**Background**

Job shops that cut stainless plate, stone and glass need a small abrasive waterjet cutter with three straight axes and an upright jet. Our buyer is an integrator who installs the machine at one customer's site and adds the high-pressure pump, garnet hopper, air supply and safety fence. Every site is different. The operator's position must be free to stand beside the cutter, and pipes and cables must end at known connections.

**Goals**

- Cutting field 1,000 x 1,500 mm, with 150 mm of head lift.
- Traverse at 10 m/min in the level axes and 2 m/min in the upright one.
- Cutting accuracy 0.1 mm, repeatability 0.05 mm.
- Sheets of up to 500 kg/m², loaded from three sides or by crane, at a height of no more than 950 mm.
- 5 kg allowed at the nozzle for recoil and hose pull.
- An emergency stop that removes drive torque, shuts water and garnet, and lets nothing fall.

**Constraints**

- Pump: 3,800 bar, at most 3.7 l/min, through 1/4 inch cone-and-thread tube.
- Air at 6 bar. Mains 230 V single phase, 3 kW at most. Drain G1.
- Floor space 3.6 x 2.9 m at full travel, height 2.1 m, dry mass 1,800 kg.
- Flat concrete floor, which may be drilled.
- Wet garnet gets everywhere. Guides and drives must survive daily work beside it, and worn parts must change without special tools.
- 60 machines a year. This is a middle-priced machine: cost matters, but not ahead of accuracy.

The maker has a general machine-building shop with sheet, plate, welding, machining, grinding and coating work. Outside suppliers cast, forge, extrude, mould, heat treat and make electronics.

**Design reasoning**

**What the jet and the sheet ask for**

1. *Forces are small; stiffness and dirt decide.* A 0.33 mm jewel at 380 N/mm² recoils with 2 × 380 × 0.0855 mm² × 0.65 = 42 N, inside the 5 kg allowance. That leaves 7 N for hose pull, which is still to be measured. It passes about 0.65 × 0.0855 mm² × 872 m/s = 2.9 l/min. A 0.40 mm jewel would take 4.3 l/min, more than the pump gives. The large load is the sheet: 500 kg/m² × 1.5 m² gives 7.4 kN on the slats.

**An arm that leaves three sides open**

2. *One-sided arm.* A gantry is stiffer, but its second rail closes the far side to loading. A moving table would have to carry the sheet and its slats, on a floor space about twice as long. I choose an arm on one rail base. At the rear of its travel the beam stands 125 mm behind the tank's rim. Only the head still hangs over the last 170 mm or so.

3. *Three separate units.* Base, tank and console each stand on the floor. About 1.2 t of water (1.05 × 1.57 × 0.71 m) then cannot bend the guideways, and the console stands clear of the spray.

**Holding the arm level**

4. *Beam.* It is a 200 x 165 mm extrusion in 6063-T6, 2,120 mm long, with a channel for the screw and thick lands under rails and bolts. Its second moment is about 36 × 10⁶ mm⁴. Carriage and head, some 44 kg by estimate, hang 1,200 mm beyond the beam's seat at full reach: 432 × 1,200³ / (3 × 69,000 × 36 × 10⁶) = 0.1 mm of sag. That changes the stand-off, and its slope moves the nozzle about 0.05 mm along X. A welded steel box could be as stiff, but needs stress relief and more machining.

5. *Base and saddle.* The arm tips the saddle with 0.43 kN × 1.52 m + 0.61 kN × 0.73 m = 1.1 kN m, say 1.3 with rails and covers. Size 35 rails 410 mm apart turn that into 1.6 kN a block. With the weight it is about 2.5 kN, against a rating of 49.5 kN. The bed is a closed box of welded S235, 430 mm wide with 12 mm sides, on four anchored legs.

6. *A saddle round a fixed cover.* The way cover is fixed at both ends. Slide plate, two 25 mm cheeks and a bridge form a ring round it, with 6 mm clear at each side. A cover that moved with the saddle would need room beyond both ends of the base.

**Three screws, one brake**

7. *All axes use ball screws coupled straight to servos.*

| Axis | Screw | Motor | Thrust, 90% efficient |
|---|---|---|---|
| Y | 32 x 10 | 4 N m | 2.26 kN |
| X | 25 x 10 | 2.39 N m | 1.35 kN |
| Z | 16 x 5 | 1.27 N m | 1.44 kN |

Ten m/min is 1,000 rpm on motors made for 3,000. To reach it in 0.1 s, Y's estimated 360 kg needs 600 N, or 1.1 N m, and the 9.5 kg screw needs another 1.3 N m. Paired angular-contact bearings fix each screw at its motor. Y and X float in a ball bearing at the far end.

8. *Only Z can fall.* Its 9 kg plus 5 kg put 137 N × 5 mm / 2π = 0.11 N m on the screw; the spring brake holds 1.3 N m. The height limit leaves room for the Z motor in line above its screw, so there is no belt.

**Keeping garnet off the guides**

9. *Layers.* Bellows close the Y ways under the cover, and full-length guards close their sides, with a skirt under the saddle on the tank's side. Bellows cover the beam's top, and a cloth boot closes the round ram. Blocks have wipers. An oil pump on the saddle is to feed the guides and ball nuts of Y and X, and a nipple is to grease the Z unit. The model has only the first oil line, to one Y block. The metering valves, the lines to the other seven blocks and the two nuts, their way through the X chain and the Z unit's grease lines must be worked out before release.

**Water at 3,800 bar**

10. *Head.* Valve body, collimation tube and mixing body are 15-5PH stainless, aged to H1025; 420 at the same hardness is less tough and rusts sooner. At the tube's 11.5 mm nose round its 4 mm bore, the hoop stress is 380 × (8.27 + 1) / (8.27 − 1) = 485 MPa. With the pressure on the bore's wall the equivalent stress is 750 MPa, against a yield of about 1,000; notches and fatigue come on top. The joints seal on metal cones, with weep holes before the threads. The seats of jewel and mixing tube are ground in one holding, because an offset jet wears the tube on one side.

11. *Garnet.* A spring-shut gate stops it and a hand knob meters it. Water and garnet have separate air valves, so water can start first and stop last.

**A tank that survives its own jet**

12. *Slats.* Thirty-nine slats, 80 x 3 mm, spring into three carriers. The middle carrier takes 5/8 of the load: 4.6 kN × 1,536 / 8 over a section of 4 x 160 mm gives 52 MPa. The outer two stand 10 mm outside the jet's field. The middle one is inside it, so it lifts out. Loose 6 mm plates shield the floor.

13. *Water level.* A standpipe holds it 25 mm below the slat tops. That is above the 6 mm walls, so ledge and rim are seal-welded parts of the vessel.

**Stop, cables and hoses**

14. *Stop.* Two button channels open a safety relay. Four terminals take the fence's two-channel gate switch in series with the button, as an open gate would otherwise stop neither jet nor drives. The relay opens both safe-torque-off channels of each amplifier, drops the contactor and releases the board's outputs. The brake grips and springs shut water and garnet.

15. *Lines.* Drag chains of 75 and 100 mm radius feed saddle and carriage. The garnet hose and the actuator's air tube bow out, so they stay slack at the lowest Z. The steel pressure tube rises with the head on a guided bar, and the pump's whip joins it at a coupling.

**Making sixty a year**

- Frames, tank and console: laser-cut plate and sheet, folded where needed, with sawn tube and bar, then welded. None of these pieces needs a forming tool of its own.
- Seats for the Y rails, the Y screw and the beam, and the cheeks' feet: milled after welding, with 2 mm stock left on.
- Beam and Z cover: extrusions, since their section does most of the work.
- Motor brackets, most carriage parts and head: milled or turned, some from laser-cut blanks. The Y motor bracket is C45; the X and Z ones are 6061.
- Bought: guides, screws, servos, bearings, bellows, chains, actuator, jewel, carbide tube and electrical gear.

**Assembly and service**

1. Weld, mill and paint the bed; fit Y rails, screw and motor.
2. Fit slide plate, bellows, way cover and end plates, then close the saddle with its welded arch.
3. On the bench, join pedestal and beam and fit the X rails, screw and motor. Bolt this arm to the saddle, square it to Y, ream and dowel.
4. Fit carriage, covers and the Z unit, then head and feeder.
5. Leak-test the tank brim-full before painting; lay in plates, carriers and slats, then place it.
6. Wire the console. Flush the water line with the mixing body off, so that no chip reaches the jewel.

Slats lift out by hand. One nut frees the mixing tube. The needle seal lies under the actuator, whose neck has two flats for a 36 mm spanner. With one end plate and the cover's ten screws off, the way cover slides out under the saddle.

**Check against the brief**

| Target | Verdict |
|---|---|
| 1,000 x 1,500 field, 150 lift | Met; the slats reach past the field on all sides |
| 10 and 2 m/min | Met by calculation: 1,000 and 400 rpm on 3,000 rpm motors; the long Y screw whirls only near 1,800 |
| 0.1 and 0.05 mm | Not shown: sag alone takes about 0.05 mm along X; an error sum with twist, heat and the screws' lead must be worked out, then tested |
| 500 kg/m² | Met with a new middle carrier: 52 MPa, against a yield of over 200 for plain or stainless plate; how deep the jet may cut it before it is changed must be worked out |
| Three sides, crane | Met at the front, at the right and by crane, with the head over the last 170 mm; from the rear, sheets pass under the parked beam (315 mm above the rim) and the raised nozzle (135 mm) |
| Loading height 950 | Met: rim 840, slats 820 |
| 5 kg at nozzle | Z holds it: 0.11 N m on a brake good for 1.3; how far 49 N moves the nozzle is still to be calculated |
| Emergency stop | Met in the circuit; stopping time to be tested |
| Pump, air, G1 | Pump joint, flow and drain met: 2.9 of 3.7 l/min, estimated; life at 3,800 bar to be tested. Air not yet: its tube stops at the terminal box, which needs an inlet fitting |
| 3 kW | Met: at rated torque and full traverse the motors give 0.42 + 0.25 + 0.05 = 0.72 kW; the 24 V supply gives 0.12 kW, both before losses |
| 3.6 x 2.9 x 2.1 m | Met: 3.23 x 2.60 x 1.86 m, without the pump's whip |
| 1,800 kg dry | Met: about 1,600 kg, estimated |
| Wet garnet | Not met: guides and ball nuts lack all but one of their oil lines (point 9); the covers are to be tested |
| Worn parts without special tools | Met: slats, jewel, mixing tube, valve seat and needle seal come out by hand or with spanners |
| Middle price | Not costed; bought parts and shop hours must be priced before release |

Trade-offs I accept, except the first, second and fourth, which stay open:

- The arm twists a little as the head moves out, which shifts the nozzle along Y, by an amount that the error sum must include.
- Over 10 K the aluminium beam grows about 0.14 mm more than its steel rails. They bend the arm with it, so a temperature sensor on the beam's rear face, 900 mm out from the base's middle, lets the motion card correct X and Z, by amounts still to be measured.
- The nozzle stops 5 mm above the slats, so very thin sheet needs packing for a close stand-off.
- The valve's crossing bores concentrate stress; their fatigue life must be tested. As a crack could burst the body, an outside supplier autofrettages it, at a pressure still to be worked out, and it is replaced at a life which that test sets. No body may be delivered until both are settled.
- At full reach the X chain's loop passes the arm's tip by about 70 mm.

design.py (build123d, millimetres) builds the pieces and their assembly, and ends with product, the parts list, where each made piece names the folder of its shop programs. Part 1 of 7:

FILE: design.py
"""Cantilever abrasive waterjet cutter, 1000 x 1500 x 150: console, rail base with arm, and catcher tank."""

import itertools
import math
from functools import cache
from types import SimpleNamespace

from build123d import *


# x = 0 is the middle of the base, y = 0 the front of the tank's rim, z = 0 the floor.
UP, DOWN, LEFT, RIGHT, FRONT, BACK = (0, 0, 1), (0, 0, -1), (-1, 0, 0), (1, 0, 0), (0, -1, 0), (0, 1, 0)
LOW, HIGH = (Align.CENTER, Align.CENTER, Align.MIN), (Align.CENTER, Align.CENTER, Align.MAX)
PORT_M = 14.29  # 9/16-18 UNF, the thread of the head's high-pressure ports
GATE_M = 15  # M15 x 1.5, the thread of a screw-in air cylinder
PITCH = {3: 0.5, 4: 0.7, 5: 0.8, 6: 1, 8: 1.25, 10: 1.5, 12: 1.75, PORT_M: 1.411, GATE_M: 1.5, 16: 2}
CORE = {3: 2.5, 4: 3.3, 5: 4.2, 6: 5, 8: 6.8, 10: 8.5, 12: 10.2, PORT_M: 12.9, GATE_M: 13.5, 16: 14}
CLEAR = {3: 3.4, 4: 4.5, 5: 5.5, 6: 6.6, 8: 9, 10: 11, 12: 13.5, 16: 17.5}
SINK = {3: 6, 4: 8, 5: 10, 6: 11, 8: 15, 10: 18}  # counterbores for cap screws
LEAD_IN = 0.5
EDGE_BREAK, HAND_GIRTH = 0.3, 300  # the chamfer on cut edges that a hand meets, and the way round an opening that it reaches into
MITRE_R = 0.2  # blunts the edges of a tube's mitre
FACE_STOCK = 2  # on faces that are milled after welding, and on cut edges that bear
SHEET, BEND_R = 2, 2  # covers and console
VENT_D, EDGE_GUARD = 6.5, 1.5

Y_RANGE, X_RANGE, Z_RANGE = (-150, 1350), (-330, 670), (-70, 80)
TRIP, OVERRUN = 2, 4  # from the end of a travel to its limit switch, and to its buffer
VALVE_LIFT, WATER_BAR = 0.7, 3800
GATE_STROKE, KNOB_TURN = 10, 30  # the garnet's gate, and its metering knob each way

# Profile rails and blocks, ISO 12090-1 sizes 35, 25 and 15
Y_RAIL = SimpleNamespace(size=35, length=2000, w=34, h=29, waist=25, pitch=80, count=25, m=8, hole=9, head=14, sink=12, top=55, gap=7.5,
                         block_w=70, block_l=112, steel_l=80, holes=50, deep=12, apart=410, blocks_apart=270)
X_RAIL = SimpleNamespace(size=25, length=1260, w=23, h=22, waist=16.6, pitch=60, count=21, m=6, hole=7, head=11, sink=9, top=40, gap=5.5,
                         block_w=48, block_l=84, steel_l=58, holes=35, deep=8, apart=144, blocks_apart=126)
Z_RAIL = SimpleNamespace(size=15, length=320, w=15, h=15, waist=11, pitch=60, count=6, m=4, hole=4.5, head=7.5, sink=5.3, top=28, gap=4.3,
                         block_w=34, block_l=61, steel_l=39, holes=26, deep=5, apart=110, blocks_apart=70)

# Screw drives. Each lies along its own z, thread above z = 0, motor below, and is seated on y = -height
Y_DRIVE = SimpleNamespace(
    d=32, lead=10, nut_d=50, nut_l=90, flange_d=80, flange_t=12, flats=62, nut_pcd=65, nut_m=8,  # DIN 69051 nut
    journal=25, bearing_d=52, bearing_w=15, lock_d=38, lock_l=14, lock_pitch=1.5, stub_d=20, stub_l=30,  # 7205 pair
    float_d=52, float_w=15, groove_d=23.9, support_t=24,  # 6205
    coupling_d=55, coupling_l=70, frame=110, spigot=95, motor_pcd=130, motor_m=8, shaft_d=19, shaft_l=55, motor_l=160, torque=4.0,
    height=60, top=66, base=27, plate_t=18, foot_m=10, foot_x=46, dowel=8, cap_d=76, cap_pcd=64, cap_m=5,
    buffer_d=25, buffer_l=30, buffer_m=6, buffer_stud=18, buffer_y=53, housing=(110, 47, 75, 80), housing_m=10, housing_holes=(42, 24))
X_DRIVE = SimpleNamespace(
    d=25, lead=10, nut_d=40, nut_l=85, flange_d=62, flange_t=12, flats=48, nut_pcd=51, nut_m=6,
    journal=20, bearing_d=47, bearing_w=14, lock_d=32, lock_l=12, lock_pitch=1, stub_d=17, stub_l=25,  # 7204 pair
    float_d=42, float_w=12, groove_d=19, support_t=20,  # 6004
    coupling_d=40, coupling_l=50, frame=80, spigot=70, motor_pcd=90, motor_m=6, shaft_d=19, shaft_l=35, motor_l=140, torque=2.39,
    height=45, top=55, base=20, plate_t=14, foot_m=8, foot_x=36, dowel=6, cap_d=66, cap_pcd=57, cap_m=4,
    buffer_d=20, buffer_l=20, buffer_m=6, buffer_stud=18, buffer_y=44, housing=(84, 33, 30, 70), housing_m=8, housing_holes=(34, 15))
Z_DRIVE = SimpleNamespace(
    d=16, lead=5, nut_d=28, nut_l=50, flange_d=48, flange_t=10, flats=40, nut_pcd=38, nut_m=5,
    journal=12, bearing_d=28, bearing_w=8, lock_d=20, lock_l=8, lock_pitch=1, stub_d=10, stub_l=15,  # 7001 pair; the lower end is free
    float_d=0, coupling_d=30, coupling_l=35, frame=60, spigot=50, motor_pcd=70, motor_m=5, shaft_d=14, shaft_l=30, motor_l=150, torque=1.27,
    height=70, top=34, base=50, plate_t=12, foot_m=6, foot_x=25, dowel=5, cap_d=47, cap_pcd=38, cap_m=4,
    buffer_d=15, buffer_l=15, buffer_m=4, buffer_stud=10, buffer_y=-34)
CAP_SPIGOT, CAP_T, CAP_GAP = 4, 8, 0.3  # the gap lets the cap press on the outer rings
MOTOR_FLANGE_T, SPIGOT_H, PLUG_L, DOWEL_IN = 10, 3, 14, 10
for drive in (Y_DRIVE, X_DRIVE, Z_DRIVE):
    drive.width = drive.frame + 8
    drive.post = drive.foot_x - drive.foot_m - 1
    drive.boss = 2 * drive.bearing_w + 6
    drive.journal_l = 2 * drive.bearing_w + drive.lock_l + 2
    drive.plate = drive.journal_l + drive.coupling_l + 4
    drive.motor = drive.plate + drive.plate_t
SENSOR_BOX, SENSOR_BOX_HOLE, BEAM_BOX_AT, BACK_BOX_AT = (100, 30, 20), 42, (-120, 1285), (0, 1540)
SWITCH, SWITCH_HOLES, HOME_STEP = (18, 30, 10), (4.5, 9), 45  # flat inductive switch, 2 from its target: across, along, high

# Legs
LEG, LEG_WALL, LEG_X, LEG_YS = 80, 5, 205, (320, 1580)
FOOT_L, FOOT_T, ANCHOR_D, ANCHOR_X = 130, 20, 18, 66  # M16 anchors
TIE_Z, TOP_TIE_H, TOP_TIE_WALL = 230, 40, 4
LEG_GAP = 2 * LEG_X - LEG
PANEL_FRAME_T, PANEL_FRAME_W, PANEL_GAP, PANEL_INSET, PANEL_DEEP = 6, 24, 3, 14, 8

# Bed: a closed box with a sloping nose at each end
BED_FRONT, BED_REAR, BULKHEAD_T = -114, 2454, 15  # its length leaves room for an arm behind the saddle, and to draw the motor back
BED_MID, BED_L = (BED_FRONT + BED_REAR) / 2, BED_REAR - BED_FRONT - 2 * BULKHEAD_T
BED_W, BED_Z, NOSE_Z, SIDE_TOP, SIDE_T, FLOOR_T, FLOOR_R = 430, 515, 640, 705, 12, 8, 12
BED_IN = BED_W - 2 * SIDE_T
RIB_T, RIB_YS, RIB_HOLE_XS, KEEL_REAR = 10, (320, 740, 1160, 1580, 2000), (0, 120), 2060
CLEAN_OUT_D = 100  # drains each cell between two ribs, and lets paint gun and hose in
DECK_T, DECK_Y, DECK_L, DECK_SEAT = 15, 1315, 2090, 1
SEAT_W, SEAT_T, SEAT_STEP, SEAT_Y = 80, 35, 5, 1270
POST_T = LEG_X + LEG / 2 - BED_W / 2
Y_RAIL_Z = SIDE_TOP + SEAT_T - SEAT_STEP
Y_SCREW_Z = 715
DECK_TOP = Y_SCREW_Z - Y_DRIVE.height + DECK_SEAT
GUARD_H, GUARD_PITCH, GUARD_SCREWS, GUARD_SCREW_Z = 58, 400, 5, 15
RUNNER_W, RUNNER_SCREW = 40, 40  # bars that carry the bellows beyond the rails; their screw is so far from the bulkhead
Y_BELLOWS, FRONT_FOLDS, REAR_FOLDS, Y_BELLOWS_LUG_X, Y_BELLOWS_TAB = (486, 79), 88, 78, 222, (60, 10)  # across and high; the screws on the slide plate
SKIRT_X, SKIRT_FLANGE, SKIRT_H, SKIRT_SCREW_Y = 250, 26, 42, 150  # under the slide plate, on the tank's side
TROUGH_W, TROUGH_T, TROUGH_YS, DECK_SLOT_W, DECK_SLOT_END = 100, 5, (1230, 2250), 84, 2335  # the Y chain's lower run lies under the deck
BOX_Y, BOX_Z, BOX_SIZE, BOX_LUGS, BOX_SLOT, BOX_SLOT_Z = 1100, 650, (120, 200, 100), 112, (130, 30), 678  # terminal box
CONDUIT_D, CONDUIT_X = 36, -383
BED_EARTH = (-150, 990)
Y_CABLE_XS, Y_CABLE_YS, Y_CABLE_Z, Y_CABLE_DIP = (-181, -168), (2354, 2342), 671, 45  # the Y motor's cables dip under the loom, follow the wall and cross the deck behind the motor

# End plates and way cover
END_T, END_W, END_LOW_W, END_Z, END_STEP_Z, END_EAVE_Z, END_APEX_Z, END_R = 6, 610, 504, 675, 805, 979, 1008, 12
END_BOLT_X, END_BOLT_ZS, END_SLOT_L, COVER_R = 211, (703, 780), 30, 6
CREASE_R = 40  # the four shallow air bends of the cover's top
ARCH = [(299, 818), (299, 955), (180, 985), (60, 997)]  # right half of the cover's outer face

# Saddle and pedestal
SADDLE_Y, SADDLE_W, SADDLE_L = 670, 660, 400
SLIDE_T, SLIDE_STEP, CHEEK_SEAT, CHEEK_DOWEL = 25, 3, 1, (8, 14)  # the dowel's diameter, and its depth in the cheek
SLIDE_Z = Y_RAIL_Z + Y_RAIL.top - SLIDE_STEP
Y_NUT_Y = -130  # from the saddle's middle
CHEEK_T, CHEEK_SCREW_YS, BRIDGE_T, BRIDGE_TOP = 25, (-170, -110, 110, 170), 20, 1038
CHEEK_X, CHEEK_Z = (SADDLE_W - CHEEK_T) / 2, SLIDE_Z + SLIDE_T - CHEEK_SEAT
CHEEK_H = BRIDGE_TOP - BRIDGE_T - CHEEK_Z
OPENING_EAVE_Z, OPENING_APEX_Z, FACE_SCREW_X = 995, 1015, 320
FLANGE_T, FLANGE_BOLT_XS, FLANGE_BOLT_Y, FLANGE_PIN_X = 20, (-297, -177, 0, 177, 297), 180, 231
PEDESTAL_Y, PEDESTAL_L, WALL_T, WALL_TOP, TOP_T, TOP_STEP = -4, 308, 12, 1175, 25, 3
LOOM_Y, LOOM_SLOT, LOOM_IN_Z, LOOM_UP_X, LOOM_OUT = 0, (84, 32), 985, -255, (0, 105)  # the cables' way up the saddle
HAND_HOLE, HAND_HOLE_AT, HAND_COVER, HAND_SCREW_X = (320, 50), (-120, 1100), (360, 68), 170  # in the pedestal's rear wall
DUCT_W, DUCT_D, DUCT_ZS, DUCT_LIP, DUCT_SCREW_ZS, DUCT_GLAND = 104, 65, (727, 1015), 22, (850, 960), (-378, 790)
PUMP_Y, PUMP_SIZE, PUMP_Z, PUMP_JOINT_Z, PUMP_TOP, PUMP_LUGS, PUMP_SCREW_Z = -137, (116, 80), 832, 968, 1064, 49, 935
PUMP_FITTINGS = [(-88, 15, 16), (-68, 7, 12), (-42, 8, 12), (-28, 9, 16)]  # filler cap, screw and outlets on its flange: place, diameter, height

# Arm
BEAM_Y, BEAM_Z, BEAM_W, BEAM_H, BEAM_XS = 625, 1155, 200, 165, (-330, 1790)
BEAM_WALL, BEAM_LAND, BEAM_LAND_W, CHANNEL_W, CHANNEL_FLOOR, BEAM_STEP = 12, 24, 48, 96, 16, 4
CHANNEL_SEAT = (92, 1.5)  # the screw drive's seat, milled with those of the rails: width and depth
BEAM_LINES, BEAM_LINE = (22, 150), (3, 1)  # heights, width and depth of the lines along its faces
THERMOMETER, THERMOMETER_HOLE, THERMOMETER_AT = (50, 14, 12), 19, (900, 1292)  # on the beam's rear face, between the chain's tray and the upper line
BEAM_BOLT_XS, BEAM_BOLT_Y, BEAM_PIN_X = (-270, -90, 90, 270), 70, 180
X_RAIL_Z = BEAM_Z + BEAM_H - BEAM_STEP
CARRIAGE_Z = X_RAIL_Z + X_RAIL.top
X_SCREW_Z = CARRIAGE_Z - X_DRIVE.housing[2]
CHANNEL_Z = X_SCREW_Z - X_DRIVE.height
TIP_T, TIP_SCREWS, BELLOWS_TOP = 6, (74, (12, 150)), 1405
FOLD_DEPTH, CLOTH, FRAME_T, LEFT_FOLDS, RIGHT_FOLDS, BELLOWS_LUG_Y, BELLOWS_LUG_H, BELLOWS_TIP = 14, 2, 3, 44, 60, 45, 8, (50, 1365)
HOUSING_XS, HOUSING_TOP, HOUSING_CHAMFER, HOUSING_SCREW_X, HOUSING_SCREW_Z = (-500, 335), 1410, 38, 215, 1165
TRAY_XS, TRAY_W, TRAY_LIP, TRAY_BACK, TRAY_T, TRAY_SCREW_PITCH, TRAY_SCREWS = (340, 1780), 92, 25, 90, 3, 330, 5

# Drag chains: section, bend radius, link pitch, and the lengths of the lower and upper run as drawn
Y_CHAIN = SimpleNamespace(w=74, h=31, r=75, link=47, lower=94, upper=705, wall=6, lug=30, hole=15, apart=44)
X_CHAIN = SimpleNamespace(w=74, h=60, r=100, link=66, lower=198, upper=462, wall=8, lug=36, hole=18, apart=48)
Y_CHAIN_X, Y_CHAIN_BEND = -115, 1560  # it hangs on the slide plate's rear edge, and its bend stays behind that
TROUGH_Z = SLIDE_Z - 2 * Y_CHAIN.r - Y_CHAIN.h
X_CHAIN_Y, X_CHAIN_BEND, CHAIN_PLATE_T, LUG_T, NUT_LUG_T = 775, 1400, 10, 6, 10

# X carriage
CARRIAGE_X, CARRIAGE_W, CARRIAGE_L, CARRIAGE_T = 850, 210, 210, 25
CARRIAGE_TOP = CARRIAGE_Z + CARRIAGE_T
X_RAIL_X = CARRIAGE_X + sum(X_RANGE) / 2
GUSSET_T, GUSSET_H, GUSSET_FOOT, GUSSET_HEAD, GUSSET_SCREW_YS, GUSSET_SCREW_ZS = 15, 257, 190, 90, (-33, 0, 33), (40, 160, 230)
GUSSET_X = (CARRIAGE_W - GUSSET_T) / 2
GUSSET_DOWEL, GUSSET_DOWEL_Z = (6, 12), 90  # diameter, and depth in the gusset
AIR_VALVE_Y, AIR_VALVE_Z, AIR_VALVE_HOLES, AIR_VALVE_W, AIR_VALVE_PORT = 62, 1597, 22, 22, 15  # from the back plate
CHAIN_PLATE_SCREWS, CARRIAGE_SCREW_X = (14, 88), 27
TRAY_Z = CARRIAGE_TOP + CHAIN_PLATE_T - 2 * X_CHAIN.r

# Z unit. Its y sizes are counted from the front face of the back plate
BACK_T = 20
BACK_Y = BEAM_Y - CARRIAGE_L / 2 - BACK_T
COVER_W, COVER_D, COVER_WALL, COVER_FRONT_R, COVER_CORNER_R, COVER_LINES = 220, 175, 5, 190, 50, (66, 86)
COVER_Z, CAP_Z, CAP_TOP, CAP_FRONT_R, LID_T, Z_FLOOR_T = 1252, 1770, 1860, 178, 3, 12
COVER_SCREW_ZS, CAP_SCREW_ZS, FLOOR_SCREW_X = (1290, 1578, 1745), (1790, 1835), 80
PLUG_SCREW_ZS, NIPPLE_AT, NIPPLE_L = (1490, 1578, 1745), (-75, 1665), 36  # on the right side; the screws close the holes for a height sensor's bracket
BACK_Z = COVER_Z + Z_FLOOR_T
Z_RAIL_Z, Z_SLIDE, Z_SLIDE_Z = 1428, (150, 16, 140), 1352
RAM_BLOCK, RAM_BLOCK_SCREWS, RAM_SOCKET, RAM_SCREW_X = (70, 106, 50), (27, (12, 38)), 8, 11
DOG, DOG_Z, Z_SLOT, Z_SLOT_AT, Z_HOLE_D, Z_HOLE_Z = (24, 16, 30), 80, (50, 26), (68, 1700), 20, 1442
RAM_D, RAM_Y, RAM_NECK_D = 40, -124, 36
BOOT_D, BOOT_ROOT_D, BOOT_Z, BOOT_FOLDS, COLLAR_D, COLLAR_FLANGE, COLLAR_H = 90, 64, 1144, 8, 54, (60, 2), 8
BOOT_CLOTH = 1  # on the radius; the folds stack 7 high, and have 16 at the buffer
ROD_D, ROD_X, ROD_L, BUSH_D = 12, 92, 195, 14
BAR, BAR_X, BAR_Y, BAR_Z, BAR_TOP = 16, 148, -100, 1162, 1717
GUIDE_D, GUIDE_ZS, GUIDE_GRIP = 24, (1308, 1624), 20
GUIDE_PLAY, GUIDE_LIP, GUIDE_MOUTH = 0.3, 4, 11  # its lips close round the bar, and the clips' necks pass between them
CLIP_D, CLIP_ZS, CLIP_GRIP = 28, (1543, 1690), 7
CLIP_NECK, CLIP_CAP_T, CLIP_SCREW_Y = (10, 6), 5, 9.5
LINER, LINER_LIP, LINER_SQUEEZE = (30, 10, 10), (2, 14), 0.5
STRAP_T, STRAP_W, STRAP_KNEE, STRAP_LEAN, STRAP_SCREWS = 5, 36, 1130, 12, (10, 1111)

# Cutting head
HEAD_Y, TIP_Z = -225, 895
CLAMP_XS, CLAMP_YS, CLAMP_Z, CLAMP_T, CLAMP_SCREW_X, CLAMP_SLIT = (-54, 45), (-40, 43), 1101, 27, -37, 7  # from the ram's axis
VALVE_W, VALVE_Z, VALVE_H, NECK_D, NECK_H, ACTUATOR_H = 46, 1091, 36, 24, 11, 99
ACTUATOR_FLATS, ACTUATOR_FLAT_Z = 36, 89  # for a spanner, on the solid end of its neck
TANG_L, TANG_SCREWS, PORT_Z = 48, [(-14, 35), (14, 35), (0, 58)], VALVE_Z + VALVE_H / 2
PORT, GLAND_PORT, WEEP_D = (15.5, 18), (10, 12.5), 2  # thread and depth; the second takes the standard gland of a 1/4 inch tube
NOSE_THREAD, NOSE_L, NOSE_D, CONE_TIP, CONE_MOUTH = 14.5, 16.5, 11.5, 4.8, 6.2  # the cones seal between tip and mouth
SEAT_D, SEAT_H, SEAT_BORE, CHAMBER_D, NEEDLE_D = 8, 7.5, 1.2, 3.5, 2
SEAL_D, SEAL_H, SEAL_GROOVE, SUPPORT_H = 6.5, 5, (4, 2), 2.5  # the groove squeezes a 1.5 cord by 17%
DISC_D, DISC_H, DISC_GROOVE = 12.7, 3, (1, 0.5)  # a hardened disc spreads the seal's thrust over the actuator's nose; its groove's width and depth
COLUMN_D, COLUMN_BORE, COLUMN_FLATS, COLUMN_FLAT_ZS, RELIEF = 21, 4, 17, (50, 60), 3
MIXER_D, MIXER_Z, MIXER_TOP, MIXER_BORE, JEWEL_H, JEWEL_BORE = 26, 972, 1015, 5.5, 5, 0.33
MIXER_FLATS, MIXER_FLAT_H, GROUND_PLAY = 22, 13, 0.01  # for a spanner, above the garnet's port; jewel and mixing tube in their ground seats
STUB_M, STUB_ROOT, STUB_L = 12, 9.6, 15  # the nose of the mixing body, and the feeder's hose sockets
FOCUS_D, FOCUS_L, FOCUS_BORE = 6.35, 76.2, 1.02  # standard mixing tube
NOZZLE_NUT_D, NOZZLE_NUT_H, NOZZLE_NUT_FLATS = 24, 22, 21
COLLET_D, COLLET_TOP, COLLET_SEAT, COLLET_ANGLE = 9.8, 8, (10, 4.5), 60  # heights from the nut's end; the seat's mouth and its height
INLET_Z, INLET_RISE, INLET_TURN, INLET_D, INLET_BORE, INLET_L = 980, 45, 62, 10, 4.2, 45
INLET_M, INLET_ROOT, INLET_TIP, INLET_SEAT, INLET_RELIEF = 8, 6.3, 7, 17.5, 2.5  # along it, from the jet
GARNET_HOSE, HOSE_SOCKET = 8, (7.8, 12)  # the hose is pushed in tight
SLEEVE_D, SLEEVE_ON, SLEEVE_OFF = 13, 10, 25  # against kinks: its lengths on the inlet and on the hose
SPLASH_D, SPLASH_Z, SPLASH_TOP = 77, 931, 948
HP_D, HP_BORE, HP_X, HP_TOP, HP_R, HP_SWING = 6.35, 2.15, 174, 1585, 40, 55  # 1/4 inch cold-drawn tube for 420 MPa
HP_THREAD, HP_PITCH = 12, 0.907  # 1/4-28 UNF, left-hand
HP_CONE_TIP, HP_CONE_ANGLE, HP_SEAT_D, HP_SEAT_ANGLE, HP_SEAT = 3.35, 59, 4.8, 60, 9  # the 1/4 inch cone-and-thread joint, F250C

# Garnet feeder
FEEDER_X, FEEDER_Y, FEEDER_Z, FEEDER = -204, -59, 1472, (84, 78, 62)
GLASS_D, GLASS_WALL, GLASS_L, GLASS_SEAT, FEEDER_LID_T, LID_SPIGOT, TIE_RODS, TIE_ROD_L = 70, 4, 159, 3, 11, 4, (35, 31), 245
FEEDER_SCREWS, FEEDER_SINK, FEEDER_BORE, GATE_Z = [(26, 48), (-26, 20)], 9, 7, 47
GATE_THREAD, GATE_BORE, GATE_NOSE_L, GATE_D, GATE_L = 12, 7.5, 18, 20, 22  # its rubber nose fills the cross bore, and seats on the feeder's bore
KNOB_D, KNOB_L, SPINDLE_D, SPINDLE_L, SPINDLE_Z = 45, 14, 16, 68, 31
SPINDLE_SEAL = (15, 2.7, 12.6)  # from the knob, width, diameter
SPINDLE_FLAT, KEEPER_TIP = (59, 5.4, 4.6), 6.5  # from the knob, width, and from the axis; the keeper screw's tip stops the flat each way
TICKS, TICK_RS, POINTER_RS, TICK_W, TICK_DEEP = 7, (24.5, 29), (8, 19), 1, 0.3
AIR_INLET_D, AIR_INLET_Z = 6, 20  # in the outlet's side: the jet draws its carrier air here, under the metering hole
OUTLET_D, OUTLET_L, FILL_D, FILL_L, VENT_X = 28, 58, 22, 38, 22
FEEDER_BRACKET_T, FEEDER_BRACKET_H, FEEDER_BRACKET_Z, FEEDER_BRACKET_SCREW = 4, 47, 1506, 13

# Tank
TANK_X, TANK_Y, TANK_W, TANK_L, TANK_T = 1020, 875, 1060, 1580, 6
TANK_FOOT, TANK_FOOT_T, TANK_FOOT_OUT, SKID, SKID_WALL, TANK_LIP = 100, 15, 35, 60, 4, 4
RIM_W, RIM_L, RIM_Z, RIM, RIM_WALL, LEDGE_W = 1230, 1750, 760, (60, 80), 2, 60
TANK_Z = TANK_FOOT_T + SKID + TANK_T
WALL_H = RIM_Z - TANK_T - TANK_Z
SLAT_L, SLAT_H, SLAT_T, SLAT_TOP, SLAT_PITCH, SLATS, SLAT_NOTCH = 1100, 80, 3, 820, 40, 39, (32, 24)
SLAT_SLOT, SLAT_BEND_R, SLAT_SPRING = 4, 20, 2.5  # a slat is bent so many degrees further than it sits, and presses on its three slots with about 20 N
CARRIER_T, CARRIER_Z, CARRIER_H, CARRIER_XS, CARRIER_PLAY = 4, 580, 200, (-512, 0, 512), 0.5  # the middle one lifts out; the outer two are screwed on beside the jet's field
STIFFENER, STIFFENER_PITCH, STIFFENERS, STIFFENER_TOP, CARRIER_SCREW_Z = (10, 20), 440, 4, 731, 715  # flat on each wall, behind the outer carrier
SKID_TIE_YS = (-400, 0, 400)
CROSS_Y, CROSS_T, CROSS_H, CROSS_SLOT, OUTER_SLOT_W = 768, 6, 180, 60, 8  # before and behind the jet's field
WEAR_PLATE, WEAR_GAP, WEAR_HOLE = (498, 758, 6), 2, 20  # four loose plates shield the floor
SPIGOT_D, SPIGOT_BORE, SPIGOT_L, SPIGOT_THREAD, SPIGOT_PITCH, SPIGOTS = 33.25, 25, 100, 20, 2.309, [(300, 125), (-230, 715)]  # G1 drain and overflow
WATER_Z, RISER_D, RISER_SOCKET, RISER_REACH = 795, 42, 14, 36  # a standpipe on the overflow holds the water just under the work

# Console
DESK_X, DESK_W, DESK_Z, DESK_BASE_T = -1035, 600, 35, 10
DESK_FRONT, DESK_REAR, DESK_TOP = 85, 575, 1528
DESK_NOSE, DESK_CHIN, DESK_BROW, DESK_KINK, DESK_CREST = -35, 888, 992, (170, 1153), 262
JAMB, REAR_JAMB, SILL_Z, LINTEL_Z, DOOR_GAP, DOOR_DEEP, DOOR_LAP = 20, 32, 72, 1470, 3, 18, 10
BOSS_D, BOSS_L = 18, DOOR_DEEP - SHEET  # welded inside the front door and the hood
BATTEN, BATTEN_ZS, STUD_X, SPACER_L, PLATE, PLATE_Z = (40, 3), (130, 830), 235, 30, (510, 740, 4), 480
SCREEN, SCREEN_UP, MONITOR, MONITOR_STUDS = (404, 236), 192, (440, 276, 42), (232, 100)
STOP_AT, STOP_HOLE = (243, 48), 22.3  # 22 mm panel button
KEYBOARD, KEYBOARD_UP, LEDGE = (450, 150, 16), 66, (400, 26, 20)
LEDGE_SCREWS = (160, 48)
FEET_X, FEET_YS, GLAND_D, GLANDS, GROMMET_AT = 272, (113, 547), 40, [(520, 125), (420, 105)], (110, 1035)
GLAND_PLATE, GLAND_OPENING, GLAND_SCREW_AT = (120, 100), (76, 66), (47, 35)  # round the mains conduit
HINGE_PIN, HINGE_STUD = 25.2, 8  # a nut on each pin keeps the door on
LOCK_RAMP = (3, 1.7)  # the cam's edge draws the door onto its seal
HINGE_D, HINGE_L, HINGE_OUT, HINGE_ZS, LOCK_IN, LOCK_Z = 10, 50, 14, (250, 1290), 38, 900
EARTHS, DOOR_EARTH, MAINS_PLUG = [(150, 260, 0), (-140, 470, 0)], (215, -420), (-1000, 760, 31)
LUG_PALM, LUG_END = 1.7, (15.75, 0, 2.4)  # ring terminal: its thickness, and where the wire leaves
MAIN_SWITCH_AT, MAIN_SWITCH_DEEP, RESET_AT = (430, 1280), 50, (430, 1170)  # on the left side
FAN, FAN_FLANGE, FAN_HOLES, FAN_AT = (120, 25), 4, 105, (380, 450)  # it blows in under the amplifiers
FILTER, FILTER_FOOT, OUTLET_FILTER_V = (128, 12), 2, 530  # louvred filters, on the fan and high in the rear door
REAR_SEAL, FRONT_SEAL, MONITOR_SEAL = (4, 8, 17.5), (0.5, 4.5, 12), (12, 2.5, 0.5)  # from the edge, width, height; from the face, width, depth; width, height, squeeze
# On the mounting plate, from its middle as seen through the rear door
AMPLIFIERS, AMPLIFIER, AMPLIFIER_V, AMPLIFIER_LUG = {"Y": -150, "X": -40, "Z": 70}, (75, 170, 160), 240, 93
DIN_L, DIN_VS, DIN_SCREW = 420, (40, -290), 195
BREAKER = (36, 84, 72)
GEAR = {"Main breaker": (-170, BREAKER), "Drive breaker": (-115, BREAKER), "Drive contactor": (-55, (45, 80, 92)), "Safety relay": (5, (23, 100, 112)),
        "Control breaker": (60, BREAKER), "Power supply": (125, (40, 125, 113))}
TERMINAL_WAYS, TERMINAL_PITCH = 56, 6.2
TERMINALS = (0, (TERMINAL_WAYS * TERMINAL_PITCH, 56, 46))
PC, PC_AT, PC_LUGS = (200, 150, 60), (-115, -130), (108, 55)
BOARD, BOARD_AT, BOARD_HOLES, BOARD_LIFT = (190, 100, 1.6), (115, -130), [(u, v, 0) for u in (-90, 0, 90) for v in (-45, 45)], 10
BOARD_PORTS = {"card": (-50, 1), "brake": (16, 1), "enable": (42, 1), "supply": (70, 1), "inputs": (-50, -1), "outputs": (40, -1)}  # along its upper and lower edge


# ---------------------------------------------------------------- Features


def both(value):
    return (-value, value)


def row(pitch, count, middle=0):
    return [middle + pitch * (k - (count - 1) / 2) for k in range(count)]


def grid(xs, ys, zs):
    """Points at every combination; a single number stands for itself."""
    return list(itertools.product(*[v if isinstance(v, (list, tuple)) else [v] for v in (xs, ys, zs)]))


def circle(pcd, angles, z=0):
    return [(pcd / 2 * math.cos(math.radians(a)), pcd / 2 * math.sin(math.radians(a)), z) for a in angles]


def facing(way, points):
    """Places at the points whose z axis looks that way: holes go in against it, screw heads lie along it."""
    return [Plane(origin=p, z_dir=way).location for p in points]


def block(xs, ys, zs, mode=Mode.ADD):
    with Locations((min(xs), min(ys), min(zs))):
        Box(abs(xs[1] - xs[0]), abs(ys[1] - ys[0]), abs(zs[1] - zs[0]), align=Align.MIN, mode=mode)


def barrel(d, zs, mode=Mode.ADD):
    with Locations((0, 0, min(zs))):
        Cylinder(d / 2, abs(zs[1] - zs[0]), align=LOW, mode=mode)


def drill(places, d, depth):
    with Locations(*places):
        Cylinder(d / 2, depth, align=HIGH, mode=Mode.SUBTRACT)


def tap(places, m, depth):
    """A blind thread, drilled three pitches deeper."""
    drill(places, m, depth)
    drill(places, CORE[m], depth + 3 * PITCH[m])


def ream(places, d, depth):
    """An H7 hole with its lead-in."""
    drill(places, d, depth)
    with Locations(*places):
        Cone(d / 2, d / 2 + LEAD_IN, LEAD_IN, align=HIGH, mode=Mode.SUBTRACT)


def cone_height(d, angle):
    return d / 2 / math.tan(math.radians(angle / 2))


def countersink(places, d, angle=90):
    """A conical seat, d across at its mouth."""
    with Locations(*places):
        Cone(0, d / 2, cone_height(d, angle), align=HIGH, mode=Mode.SUBTRACT)


def counterbore(places, m, depth):
    drill(places, CLEAR[m], depth)
    drill(places, SINK[m], m + 1)


def turned(outline, mode=Mode.ADD):
    """Revolves an outline of (diameter, z) about z."""
    with BuildSketch(Plane.XZ) as half:
        Polygon(*[(d / 2, z) for d, z in outline], align=None)
    revolve(half.sketch, Axis.Z, mode=mode)


def beside(points, gap):
    """The line that runs gap to the right of the given one."""
    line = [Vector(*p) for p in points]
    normals = [Vector((b - a).Y, -(b - a).X).normalized() for a, b in zip(line, line[1:])]
    mitres = [normals[0], *[(m + n) / (1 + m.dot(n)) for m, n in zip(normals, normals[1:])], normals[-1]]
    return [((p + m * gap).X, (p + m * gap).Y) for p, m in zip(line, mitres)]


def folded(plane, points, t=SHEET, r=BEND_R):
    """The section of a folded sheet: one face runs through the points, and the metal lies to their right. r is one inside radius, or one for each bend."""
    inner, radii = beside(points, t), r if isinstance(r, list) else [r] * (len(points) - 2)
    with BuildSketch(plane) as section:
        Polygon(*inner, *points[::-1], align=None)
        for k, r in enumerate(radii, 1):
            a, b, c = (Vector(*p) for p in points[k - 1:k + 2])
            turns_right = (b - a).cross(c - b).Z < 0
            for corner, radius in sorted([(points[k], r + t * turns_right), (inner[k], r + t * (not turns_right))], key=lambda v: v[1]):
                fillet(section.vertices().sort_by_distance((*corner, 0))[0], radius)
    return section.sketch


def square_tube(w, h, wall, length):
    """A length of hollow section along z, with a vent for welding."""
    with BuildPart() as tube:
        with BuildSketch():
            RectangleRounded(w, h, 2 * wall)
            RectangleRounded(w - 2 * wall, h - 2 * wall, wall, mode=Mode.SUBTRACT)
        extrude(amount=length / 2, both=True)
        chamfer([edge for end in tube.faces().filter_by(Axis.Z) for edge in end.outer_wire().edges()], EDGE_BREAK)
        drill(facing(FRONT, [(0, -h / 2, round(length / 4))]), VENT_D, wall)
    return tube.part


def flat_bar(x, y, z):
    with BuildPart() as bar:
        Box(x, y, z, align=LOW)
    return bar.part


def deburred(blank, t):
    """A laser-cut piece, t thick and too large to tumble, with the edges of its outline and its wide openings broken on both sides."""
    with BuildPart() as piece:
        add(blank)
        skins = [face for face in piece.faces() if not any(math.isclose(edge.length, t, abs_tol=0.001) for edge in face.edges())]
        loops = [face.outer_wire() for face in skins] + [loop for face in skins for loop in face.inner_wires() if loop.length > HAND_GIRTH]
        rims = [edge for loop in loops for edge in loop.edges()]
        chamfer([edge for edge in rims if rims.count(edge) == 1], EDGE_BREAK)
    return piece.part


# ---------------------------------------------------------------- Standard parts

HEAD_D = {3: 5.5, 4: 7, 5: 8.5, 6: 10, 8: 13, 10: 16, 12: 18, 16: 24}
HEX_KEY = {3: 2.5, 4: 3, 5: 4, 6: 5, 8: 6, 10: 8, 12: 10, 16: 14}
BUTTON = {4: (7.6, 2.2), 5: (9.5, 2.75), 6: (10.5, 3.3)}
NUT = {4: (7, 3.2), 5: (8, 4.7), 10: (16, 8.4)}
NYLOC_H = {4: 5, 5: 6.2}
WASHER = {8: (8.4, 16, 1.6), 10: (10.5, 20, 2), 12: (13, 24, 2.5), 16: (17, 30, 3)}


def hexagon(flats, zs, mode=Mode.ADD):
    with BuildSketch(Plane.XY.offset(min(zs))) as six:
        RegularPolygon(flats / 2, 6, major_radius=False)
    extrude(six.sketch, amount=abs(zs[1] - zs[0]), mode=mode)


@cache
def make_standard(name):
    """Screws, nuts, washers and pins by their standard's name."""
    kind, size = name.split()
    m, length = (*map(int, size.lstrip("M").split("x")), 0)[:2]
    shank = [(0, -length), (m - 1, -length), (m, 0.5 - length), (m, 0)]
    with BuildPart() as part:
        if kind == "ISO4762":
            turned([*shank, (HEAD_D[m], 0), (HEAD_D[m], 0.9 * m), (HEAD_D[m] - 0.2 * m, m), (0, m)])
            hexagon(HEX_KEY[m], (0.45 * m, m), Mode.SUBTRACT)
        elif kind == "ISO7380":
            d, h = BUTTON[m]
            turned([*shank, (d, 0), (d, 0.15 * h), (0.85 * d, 0.55 * h), (0.5 * d, h), (0, h)])
            hexagon(0.6 * m, (0.3 * h, h), Mode.SUBTRACT)
        elif kind == "ISO4017":
            turned([*shank, (0, 0)])
            hexagon(NUT[m][0], (0, 0.64 * m))
        elif kind in ("ISO4026", "ROD"):
            turned([*shank, (0, 0)])
            if kind == "ISO4026":
                hexagon(m / 2, (-0.4 * length, 0), Mode.SUBTRACT)
        elif kind in ("ISO4032", "ISO10511"):
            hexagon(NUT[m][0], (0, NUT[m][1]))
            if kind == "ISO10511":
                barrel(0.94 * NUT[m][0], (0, NYLOC_H[m]))
            Hole(m / 2)
        elif kind == "ISO7089":
            barrel(WASHER[m][1], (0, WASHER[m][2]))
            Hole(WASHER[m][0] / 2)
        elif kind == "ISO2338":
            barrel(m, (0, length))
            chamfer(part.edges().filter_by(GeomType.CIRCLE), 0.1 * m)
    return part.part


def make_ring(outer, bore, height):
    with BuildPart() as ring:
        barrel(outer, (0, height))
        Hole(bore / 2)
    return ring.part


def make_edge_guard(slot, t):
    """Lines a cable slot in a plate t thick, whose face is z = 0."""
    with BuildPart() as guard:
        for grow, z, height in ((6, 0, EDGE_GUARD), (0, -t, t), (6, -t - EDGE_GUARD, EDGE_GUARD)):
            with BuildSketch(Plane.XY.offset(z)) as layer:
                SlotOverall(*[size + grow for size in slot])
                SlotOverall(*[size - 2 * EDGE_GUARD for size in slot], mode=Mode.SUBTRACT)
            extrude(layer.sketch, amount=height)
    return guard.part


def make_lug():
    with BuildPart() as lug:
        with BuildSketch():
            SlotCenterPoint((3, 0), (0, 0), 8.5)
        extrude(amount=LUG_PALM)
        with Locations(*facing(RIGHT, [LUG_END])):
            Cylinder(LUG_END[2], 7, align=HIGH)
        Hole(2.65)
    return lug.part


def make_o_ring(bore, cord):
    with BuildPart() as ring:
        Torus((bore + cord) / 2, cord / 2)
    return ring.part


def make_frame_seal(outer, width, zs, r):
    """A strip of sponge rubber, laid round a rectangle."""
    with BuildPart() as seal:
        with BuildSketch(Plane.XY.offset(min(zs))):
            RectangleRounded(*outer, r)
            Rectangle(*[size - 2 * width for size in outer], mode=Mode.SUBTRACT)
        extrude(amount=abs(zs[1] - zs[0]))
    return seal.part


# ---------------------------------------------------------------- Guides and screw drives


def rail_section(rail, play):
    w, n, h = rail.w / 2 + play, rail.waist / 2 + play, rail.h
    half = [(w, -play), (w, 0.45 * h), (n, 0.58 * h), (n, 0.68 * h), (w, 0.8 * h), (w, 0.95 * h + play), (w - 0.05 * h, h + play)]
    with BuildSketch(Plane.YZ) as section:
        Polygon(*half, *[(-y, z) for y, z in half[::-1]], align=None)
    return section.sketch


def rail_holes(rail, z=0):
    return grid(row(rail.pitch, rail.count), 0, z)


def block_holes(rail):
    """Along and across, for the four blocks of one slide."""
    along = [a + b for a in both(rail.blocks_apart / 2) for b in both(rail.holes / 2)]
    return along, [a + b for a in both(rail.apart / 2) for b in both(rail.holes / 2)]


def make_rail(rail):
    with BuildPart() as bar:
        extrude(rail_section(rail, 0), amount=rail.length / 2, both=True)
        drill(facing(UP, rail_holes(rail, rail.h)), rail.hole, rail.h)
        drill(facing(UP, rail_holes(rail, rail.h)), rail.head, rail.sink)
    return bar.part


def make_rail_block(rail):
    with BuildPart() as runner:
        block(both(rail.steel_l / 2), both(rail.block_w / 2), (rail.gap, rail.top))
        block(both(rail.block_l / 2), both(rail.block_w / 2 - 1), (rail.gap, rail.top - 2))  # end caps with wipers
        extrude(rail_section(rail, 0.1), amount=rail.block_l, both=True, mode=Mode.SUBTRACT)
        drill(facing(UP, grid(both(rail.holes / 2), both(rail.holes / 2), rail.top)), rail.m, rail.deep)
    return runner.part


def nut_holes(drive, z):
    return circle(drive.nut_pcd, (0, 45, 135, 180, 225, 315), z)


def cap_holes(drive, z):
    return circle(drive.cap_pcd, (45, 135, 225, 315), z)


def motor_holes(drive, z):
    return circle(drive.motor_pcd, (45, 135, 225, 315), z)


def foot_holes(drive, y):
    return grid(both(drive.foot_x), y, (-drive.boss - 1.5 * drive.foot_m, -drive.plate + 1.5 * drive.foot_m + 1))


def dowel_holes(drive, y):
    return grid(both(drive.foot_x), y, -(drive.boss + drive.plate) / 2)


def support_holes(drive, y):
    return grid(both(drive.foot_x), y, drive.support_t / 2)


def ring_split(bore, outer):
    return round(bore + 0.32 * (outer - bore), 1)


def make_ball_screw(drive):
    end = -drive.journal_l - drive.stub_l
    outline = [(0, end), (drive.stub_d - 1, end), (drive.stub_d, end + LEAD_IN), (drive.stub_d, -drive.journal_l), (drive.journal, -drive.journal_l),
               (drive.journal, 0), (drive.d - 1, 0), (drive.d, LEAD_IN), (drive.d, drive.thread - LEAD_IN), (drive.d - 1, drive.thread)]
    if drive.float_d:
        seat = drive.thread + drive.float_w
        outline += [(drive.journal, drive.thread), (drive.journal, seat), (drive.groove_d, seat), (drive.groove_d, seat + 1.3),
                    (drive.journal, seat + 1.3), (drive.journal, seat + 4), (drive.journal - 1, seat + 4.5)]
    with BuildPart() as screw:
        turned([*outline, (0, outline[-1][1])])
    return screw.part


def make_ball_nut(drive):
    """The flange seats on z = 0 and the body goes down into the housing."""
    with BuildPart() as nut:
        barrel(drive.flange_d, (0, drive.flange_t))
        block(both(drive.flange_d), both(drive.flats / 2), (0, drive.flange_t), Mode.INTERSECT)
        drill(facing(UP, nut_holes(drive, drive.flange_t)), CLEAR[drive.nut_m], drive.flange_t)
        barrel(drive.nut_d - 0.03, (drive.flange_t - drive.nut_l, 0))  # g6
        Hole(drive.d / 2 + 0.2)
    return nut.part


def make_inner_ring(bore, outer, width):
    return make_ring(ring_split(bore, outer), bore, width)


def make_outer_ring(bore, outer, width):
    return make_ring(outer, ring_split(bore, outer) + 0.1, width)


def make_lock_nut(drive):
    with BuildPart() as nut:
        barrel(drive.lock_d, (-drive.lock_l, -1))
        barrel(ring_split(drive.journal, drive.bearing_d) - 1, (-1, 0))
        with PolarLocations(drive.lock_d / 2, 4):
            Box(3, 4, 3 * drive.lock_l, mode=Mode.SUBTRACT)
        Hole(drive.journal / 2)
    return nut.part


def make_circlip(drive):
    with BuildPart() as clip:
        with BuildSketch():
            with Locations((-0.5, 0)):  # it thins toward its gap
                Circle(drive.groove_d / 2 + 2.1)
            Circle(drive.groove_d / 2, mode=Mode.SUBTRACT)
            Rectangle(drive.journal, 3.6, align=(Align.MIN, Align.CENTER), mode=Mode.SUBTRACT)
        extrude(amount=1.2)
    return clip.part


def make_coupling(drive):
    """Two slit clamp hubs on a flexing middle; the screw's hub ends at z = 0."""
    length, hub = drive.coupling_l, 0.36 * drive.coupling_l
    with BuildPart() as coupling:
        barrel(drive.coupling_d, (-hub, 0))
        barrel(drive.coupling_d - 4, (hub - length, -hub))
        barrel(drive.coupling_d, (-length, hub - length))
        barrel(drive.stub_d, (2 - drive.stub_l - 1, 0), Mode.SUBTRACT)
        barrel(drive.shaft_d, (-length, drive.shaft_l - drive.plate_t - 1 - length), Mode.SUBTRACT)
        for zs in ((2 - hub, 0), (-length, hub - length - 2)):
            block((0, drive.coupling_d), both(0.75), zs, Mode.SUBTRACT)
            drill(facing(BACK, [(0.37 * drive.coupling_d, drive.coupling_d / 2, sum(zs) / 2)]), 0.17 * drive.coupling_d, 0.3 * drive.coupling_d)
    return coupling.part


def motor_plugs(drive, x):
    """The power and the encoder plug, which lie across the motor's rear end."""
    return grid(x, drive.frame / 2 + 7, (21 - drive.motor_l, 7 - drive.motor_l))


def make_servo(drive):
    """The flange's face lies on z = 0."""
    body = 0.8 * drive.motor_l
    with BuildPart() as motor:
        with BuildSketch():
            RectangleRounded(drive.frame, drive.frame, 0.06 * drive.frame)
        extrude(amount=-body)
        corners = facing(UP, motor_holes(drive, -MOTOR_FLANGE_T))
        with Locations(*[Pos(1.2 * x, 1.2 * y, z) for x, y, z in motor_holes(drive, -MOTOR_FLANGE_T)]):
            Box(*[0.29 * drive.motor_pcd] * 2, body, align=HIGH, mode=Mode.SUBTRACT)
        drill([Pos(0, 0, MOTOR_FLANGE_T) * c for c in corners], CLEAR[drive.motor_m], MOTOR_FLANGE_T)
        barrel(drive.spigot - 0.03, (0, SPIGOT_H))  # h7
        barrel(0.8 * drive.frame, (-drive.motor_l, -body))  # encoder
        barrel(0.55 * drive.frame + 1, (15 - body, -15), Mode.SUBTRACT)
        barrel(drive.shaft_d + 0.1, (5 - body, SPIGOT_H), Mode.SUBTRACT)
        for x, y, z in motor_plugs(drive, 0):
            block(both(PLUG_L), (0.3 * drive.frame, y + 7), row(12, 2, z))
    return motor.part


def make_servo_rotor(drive):
    body = 0.8 * drive.motor_l
    with BuildPart() as rotor:
        barrel(drive.shaft_d, (5.1 - body, drive.shaft_l))
        chamfer(rotor.edges().sort_by(Axis.Z)[-1], LEAD_IN)
        barrel(0.55 * drive.frame, (15.1 - body, -15.1))
    return rotor.part


def make_buffer(drive):
    with BuildPart() as buffer:
        barrel(drive.buffer_d, (0, drive.buffer_l))
        fillet(buffer.edges().sort_by(Axis.Z)[-1], 2)
        barrel(drive.buffer_m, (-drive.buffer_stud, 0))
    return buffer.part


def motor_bracket(drive):
    """Bearing boss and motor plate on one foot, with the coupling between them."""
    with BuildPart() as bracket:
        block(both(drive.width / 2), (-drive.height, drive.top), (-drive.motor, CAP_SPIGOT))
        block(both(drive.width), (drive.base - drive.height, drive.top), (-drive.plate, -drive.boss), Mode.SUBTRACT)
        nose, tail = facing(UP, [(0, 0, CAP_SPIGOT)]), facing(DOWN, [(0, 0, -drive.motor)])
        ream(nose, drive.bearing_d, CAP_SPIGOT + 2 * drive.bearing_w)
        drill(nose, drive.lock_d + 4, CAP_SPIGOT + drive.boss)
        ream(tail, drive.spigot, SPIGOT_H + 2)
        drill(tail, drive.coupling_d + 4, drive.plate_t)
        tap(facing(UP, cap_holes(drive, CAP_SPIGOT)), drive.cap_m, 2.5 * drive.cap_m)
        tap(facing(UP, [(0, drive.buffer_y, CAP_SPIGOT)]), drive.buffer_m, drive.buffer_stud + 1)
        tap(facing(DOWN, motor_holes(drive, -drive.motor)), drive.motor_m, drive.plate_t)
        drill(facing(BACK, foot_holes(drive, drive.base - drive.height)), CLEAR[drive.foot_m], drive.base)
        ream(facing(FRONT, dowel_holes(drive, -drive.height)), drive.dowel, drive.base)
        if drive is X_DRIVE:  # the left bellows hangs on the motor plate
            tap(facing(BACK, grid(both(BELLOWS_LUG_Y / 3), drive.top, -drive.plate - drive.plate_t / 2)), 4, 9)
    return bracket.part


def make_y_motor_bracket():
    return motor_bracket(Y_DRIVE)


def make_x_motor_bracket():
    return motor_bracket(X_DRIVE)


def make_z_motor_bracket():
    return motor_bracket(Z_DRIVE)

def bearing_cap(drive):
    """Its spigot presses on the outer rings at z = 0."""
    spigot, flange, bore = drive.bearing_d - 0.1, CAP_SPIGOT + CAP_GAP, drive.lock_d + 2
    with BuildPart() as cap:
        turned([(bore, 0), (spigot - 1, 0), (spigot, LEAD_IN), (spigot, flange), (drive.cap_d, flange), (drive.cap_d, flange + CAP_T - LEAD_IN),
                (drive.cap_d - 1, flange + CAP_T), (bore, flange + CAP_T)])
        drill(facing(UP, cap_holes(drive, flange + CAP_T)), CLEAR[drive.cap_m], CAP_T)
    return cap.part


def make_y_bearing_cap():
    return bearing_cap(Y_DRIVE)


def make_x_bearing_cap():
    return bearing_cap(X_DRIVE)


def make_z_bearing_cap():
    return bearing_cap(Z_DRIVE)


def screw_support(drive):
    """Holds the floating bearing; the face toward the nut is z = 0."""
    with BuildPart() as support:
        block(both(drive.width / 2), (-drive.height, drive.base - drive.height), (0, drive.support_t))
        block(both(drive.post), (-drive.height, drive.top), (0, drive.support_t))
        ream(facing(DOWN, [(0, 0, 0)]), drive.float_d, drive.support_t)
        drill(facing(DOWN, [(0, drive.buffer_y, 0)]), drive.buffer_m, drive.support_t)
        drill(facing(BACK, support_holes(drive, drive.base - drive.height)), CLEAR[drive.foot_m], drive.base)
    return support.part


def make_y_screw_support():
    return screw_support(Y_DRIVE)


def make_x_screw_support():
    return screw_support(X_DRIVE)


def nut_housing(drive):
    width, below, above, length = drive.housing
    with BuildPart() as housing:
        block(both(width / 2), (-below, above), both(length / 2))
        ream(facing(UP, [(0, 0, length / 2)]), drive.nut_d, length)
        tap(facing(UP, nut_holes(drive, length / 2)), drive.nut_m, 2 * drive.nut_m + 1)
        tap(facing(BACK, grid(both(drive.housing_holes[0]), above, both(drive.housing_holes[1]))), drive.housing_m, 2 * drive.housing_m)
    return housing.part


def make_y_nut_housing():
    return nut_housing(Y_DRIVE)


def make_x_nut_housing():
    return nut_housing(X_DRIVE)


def switch_holes(z):
    return grid(both(SWITCH_HOLES[0]), SWITCH_HOLES[1], z)


def make_switch():
    with BuildPart() as switch:
        Box(*SWITCH, align=LOW)
        counterbore(facing(UP, switch_holes(SWITCH[2])), 3, SWITCH[2])
    return switch.part


def make_sensor_box():
    with BuildPart() as box:
        Box(*SENSOR_BOX, align=LOW)
        fillet(box.edges().filter_by(Axis.Z), 4)
        counterbore(facing(UP, grid(both(SENSOR_BOX_HOLE), 0, SENSOR_BOX[2])), 4, SENSOR_BOX[2])
    return box.part


def chain_holes(chain, run, z):
    return grid(-getattr(chain, run) - chain.hole, both(chain.apart / 2), z)


def chain_band(chain, h):
    with BuildSketch(Plane.XZ) as band:
        Circle(chain.r + h / 2)
        Circle(chain.r - h / 2, mode=Mode.SUBTRACT)
        Rectangle(chain.r + h, 2 * (chain.r + h), align=(Align.MAX, Align.CENTER), mode=Mode.SUBTRACT)
        for side, length in ((1, chain.upper), (-1, chain.lower)):
            with Locations((0, side * chain.r)):
                Rectangle(length, h, align=(Align.MAX, Align.CENTER))
    return band.sketch


def make_drag_chain(chain):
    """The bend's centre is the origin, and both runs go off toward -x. Each end has a lug under the cables, but the Y chain's upper one lies over them."""
    outer, inner, web = chain.r + chain.h / 2, chain.r - chain.h / 2, 2
    steps = round(math.pi * chain.r / chain.link)
    pivots = [Pos(-k * chain.link, 0, side * chain.r) * Rot(0, 90 - side * 90, 0) for side, run in ((1, chain.upper), (-1, chain.lower)) for k in range(round(run / chain.link))]
    pivots += [Rot(0, 180 * k / steps, 0) * Pos(0, 0, chain.r) for k in range(1, steps)]
    with BuildPart() as links:
        extrude(chain_band(chain, chain.h), amount=chain.w / 2 - 1, both=True)
        extrude(chain_band(chain, chain.h - 2 * web), amount=chain.w / 2 - 1 - web, both=True, mode=Mode.SUBTRACT)
        block((-chain.upper, outer), both(chain.w / 2 - chain.wall), both(outer), Mode.SUBTRACT)
        with Locations(*[p * Pos(0, 0, z) for p in pivots for z in both(chain.h / 2 - web - 0.5)]):
            Box(0.3 * chain.link, chain.w - chain.wall, web)
        with Locations(*[p * Rot(90, 0, 0) * Pos(0, 0, y) for p in pivots for y in both(chain.w / 2 - 1)]):
            Cylinder(0.14 * chain.h, 2)
        with BuildSketch(*[Plane(p * Rot(90, 0, 0) * Pos(0, 0, y)) for p in pivots for y in both(chain.w / 2 - 1)]):  # the round ends of the links' side plates
            SlotArc(CenterArc((0, 0), 0.45 * chain.h, -80, 160), 1.5)
        extrude(amount=1, both=True, mode=Mode.SUBTRACT)
        for run, z, t in (("lower", -outer, LUG_T), ("upper", outer - NUT_LUG_T, NUT_LUG_T) if chain is Y_CHAIN else ("upper", inner, LUG_T)):
            end = -getattr(chain, run)
            block((end - chain.lug, end + 10), both(chain.w / 2 - 1), (z, z + t))
            drill(facing(UP, chain_holes(chain, run, z + t)), CLEAR[5], t)
        if chain is Y_CHAIN:  # pockets that keep the nuts from turning
            with BuildSketch(Plane.XY.offset(outer - NUT_LUG_T)):
                with Locations(*chain_holes(chain, "upper", 0)):
                    RegularPolygon(NUT[5][0] / 2 + 0.1, 6, major_radius=False)
            extrude(amount=NYLOC_H[5], mode=Mode.SUBTRACT)
    return links.part


# ---------------------------------------------------------------- Catalogue units

PUSH_IN_FITTING_TUBE = 6  # tube outside diameter
PUSH_IN_FITTING_D = 5  # thread diameter, major
PUSH_IN_FITTING_PITCH = 0.8  # thread pitch
PUSH_IN_FITTING_LT = 4  # thread length
PUSH_IN_FITTING_HEX = 12  # width across flats
PUSH_IN_FITTING_HEX_H = 4  # height of the hexagon
PUSH_IN_FITTING_BODY = 11.8  # body diameter
PUSH_IN_FITTING_H = 16.5  # height of the body over the seat
PUSH_IN_FITTING_COLLAR = 2.5  # height of the release collar over the body
PUSH_IN_FITTING_INSERT = 17  # depth that the tube goes in, from the collar's top
PUSH_IN_FITTING_ORIFICE = 2.5  # narrowest bore


def make_push_in_fitting_body():
    up, down = (Align.CENTER, Align.CENTER, Align.MIN), (Align.CENTER, Align.CENTER, Align.MAX)
    with BuildPart() as body:
        Cylinder(PUSH_IN_FITTING_BODY / 2, PUSH_IN_FITTING_H, align=up)
        chamfer(body.faces().sort_by(Axis.Z)[-1].edges(), 0.6)
        with BuildSketch():
            RegularPolygon(PUSH_IN_FITTING_HEX / 2, 6, major_radius=False)
        extrude(amount=PUSH_IN_FITTING_HEX_H)
        Cylinder(PUSH_IN_FITTING_D / 2, PUSH_IN_FITTING_LT, align=down)
        chamfer(body.faces().sort_by(Axis.Z)[0].edges(), PUSH_IN_FITTING_PITCH * 0.6)
        Cylinder(PUSH_IN_FITTING_ORIFICE / 2, 2 * PUSH_IN_FITTING_H + 2 * PUSH_IN_FITTING_LT, mode=Mode.SUBTRACT)
        with Locations((0, 0, PUSH_IN_FITTING_H)):
            Cylinder(PUSH_IN_FITTING_TUBE / 2 + 0.1, PUSH_IN_FITTING_INSERT - PUSH_IN_FITTING_COLLAR, align=down, mode=Mode.SUBTRACT)  # the tube stops here
            Cylinder(PUSH_IN_FITTING_TUBE / 2 + 1, 6, align=down, mode=Mode.SUBTRACT)  # room for the collar's sleeve
    return body.part


def make_push_in_fitting_collar():
    up = (Align.CENTER, Align.CENTER, Align.MIN)
    with BuildPart() as collar:
        with Locations((0, 0, PUSH_IN_FITTING_H - 4.5)):
            Cylinder(PUSH_IN_FITTING_TUBE / 2 + 0.95, 4.5 + PUSH_IN_FITTING_COLLAR, align=up)
        with Locations((0, 0, PUSH_IN_FITTING_H + 1.1)):
            Cylinder(PUSH_IN_FITTING_TUBE / 2 + 2, PUSH_IN_FITTING_COLLAR - 1.1, align=up)
        chamfer(collar.faces().sort_by(Axis.Z)[-1].edges(), 0.3)
        with Locations((0, 0, PUSH_IN_FITTING_H)):
            Cylinder(PUSH_IN_FITTING_TUBE / 2 + 0.1, 20, mode=Mode.SUBTRACT)
    return collar.part


BALL_VALVE_D = 33.249  # thread, major diameter
BALL_VALVE_BORE = 25  # bore
BALL_VALVE_L = 74  # length, end to end
BALL_VALVE_DEEP = 16  # depth of the female thread
BALL_VALVE_AF = 40  # hexagon, across flats
BALL_VALVE_BALL = 35.0  # ball diameter
BALL_VALVE_STEM = 10  # stem diameter
BALL_VALVE_H = 57  # from the pipe's axis to the handle's top
BALL_VALVE_REACH = 115  # from the stem's axis to the lever's end


def make_ball_valve_body():
    with BuildPart() as body:
        with Locations(Rotation(0, 90, 0)):
            Cylinder(BALL_VALVE_BALL / 2 + 2.5, BALL_VALVE_L - 2 * BALL_VALVE_DEEP - 1)
        chamfer(body.edges().filter_by(GeomType.CIRCLE), 1.5)
        for side in (-1, 1):
            with BuildSketch(Plane.YZ.offset(side * BALL_VALVE_L / 2)):
                RegularPolygon(BALL_VALVE_AF / 2, 6, major_radius=False)
            extrude(amount=-side * (BALL_VALVE_DEEP + 1))
        Cylinder(BALL_VALVE_STEM / 2 + 3.5, 0.66 * BALL_VALVE_H, align=(Align.CENTER, Align.CENTER, Align.MIN))  # the stem's neck
        with Locations(Rotation(0, 90, 0)):
            Cylinder(BALL_VALVE_BORE / 2, BALL_VALVE_L, mode=Mode.SUBTRACT)
        with Locations(*[Location((side * (BALL_VALVE_L - BALL_VALVE_DEEP) / 2, 0, 0), (0, 90, 0)) for side in (-1, 1)]):
            Cylinder(BALL_VALVE_D / 2, BALL_VALVE_DEEP, mode=Mode.SUBTRACT)
        Sphere(BALL_VALVE_BALL / 2 + 0.15, mode=Mode.SUBTRACT)
        Cylinder(BALL_VALVE_STEM / 2 + 0.1, BALL_VALVE_H, align=(Align.CENTER, Align.CENTER, Align.MIN), mode=Mode.SUBTRACT)
    return body.part


def make_ball_valve_handle():
    low, thick, wide = 0.66 * BALL_VALVE_H + 0.3, 0.05 * BALL_VALVE_H + 0.5, 1.6 * BALL_VALVE_STEM + 3
    with BuildPart() as handle:
        Sphere(BALL_VALVE_BALL / 2)
        Cylinder(BALL_VALVE_STEM / 2, low + 2 * thick + 2, align=(Align.CENTER, Align.CENTER, Align.MIN))
        with Locations(Rotation(0, 90, 0)):
            Cylinder(BALL_VALVE_BORE / 2, BALL_VALVE_L, mode=Mode.SUBTRACT)
        with BuildSketch(Plane.XZ):  # the lever from the side: a cranked strip
            with BuildLine():
                lever = Polyline((-wide / 2, low + thick / 2), (wide * 0.7, low + thick / 2), (wide * 0.7 + 0.3 * BALL_VALVE_H, BALL_VALVE_H - thick), (BALL_VALVE_REACH - 1, BALL_VALVE_H - thick))
            trace(lever, thick)
        extrude(amount=wide / 2, both=True)
        with BuildSketch(Plane.YZ.offset(wide * 0.7 + 0.36 * BALL_VALVE_H)):  # the plastic sleeve
            with Locations((0, BALL_VALVE_H - thick)):
                RectangleRounded(wide + 3, 2 * thick, 0.9 * thick)
        extrude(amount=BALL_VALVE_REACH - wide * 0.7 - 0.36 * BALL_VALVE_H)
        with BuildSketch(Plane.XY.offset(low + thick)):  # the nut
            RegularPolygon(0.8 * BALL_VALVE_STEM, 6, major_radius=False)
        extrude(amount=0.55 * BALL_VALVE_STEM)
    return handle.part


EMERGENCY_STOP_D = 22  # threaded body in the hole
EMERGENCY_STOP_COLLAR = 29.5  # collar diameter
EMERGENCY_STOP_COLLAR_H = 11  # collar height
EMERGENCY_STOP_HEAD = 40  # mushroom head diameter
EMERGENCY_STOP_HEAD_H = 19  # head height
EMERGENCY_STOP_RISE = 39  # head's top above the panel, without a key
EMERGENCY_STOP_TRAVEL = 5  # travel to the latch
EMERGENCY_STOP_KEY_D = 0  # lock barrel in the head, 0 for twist release
EMERGENCY_STOP_PANEL = 2  # panel thickness that it is drawn for
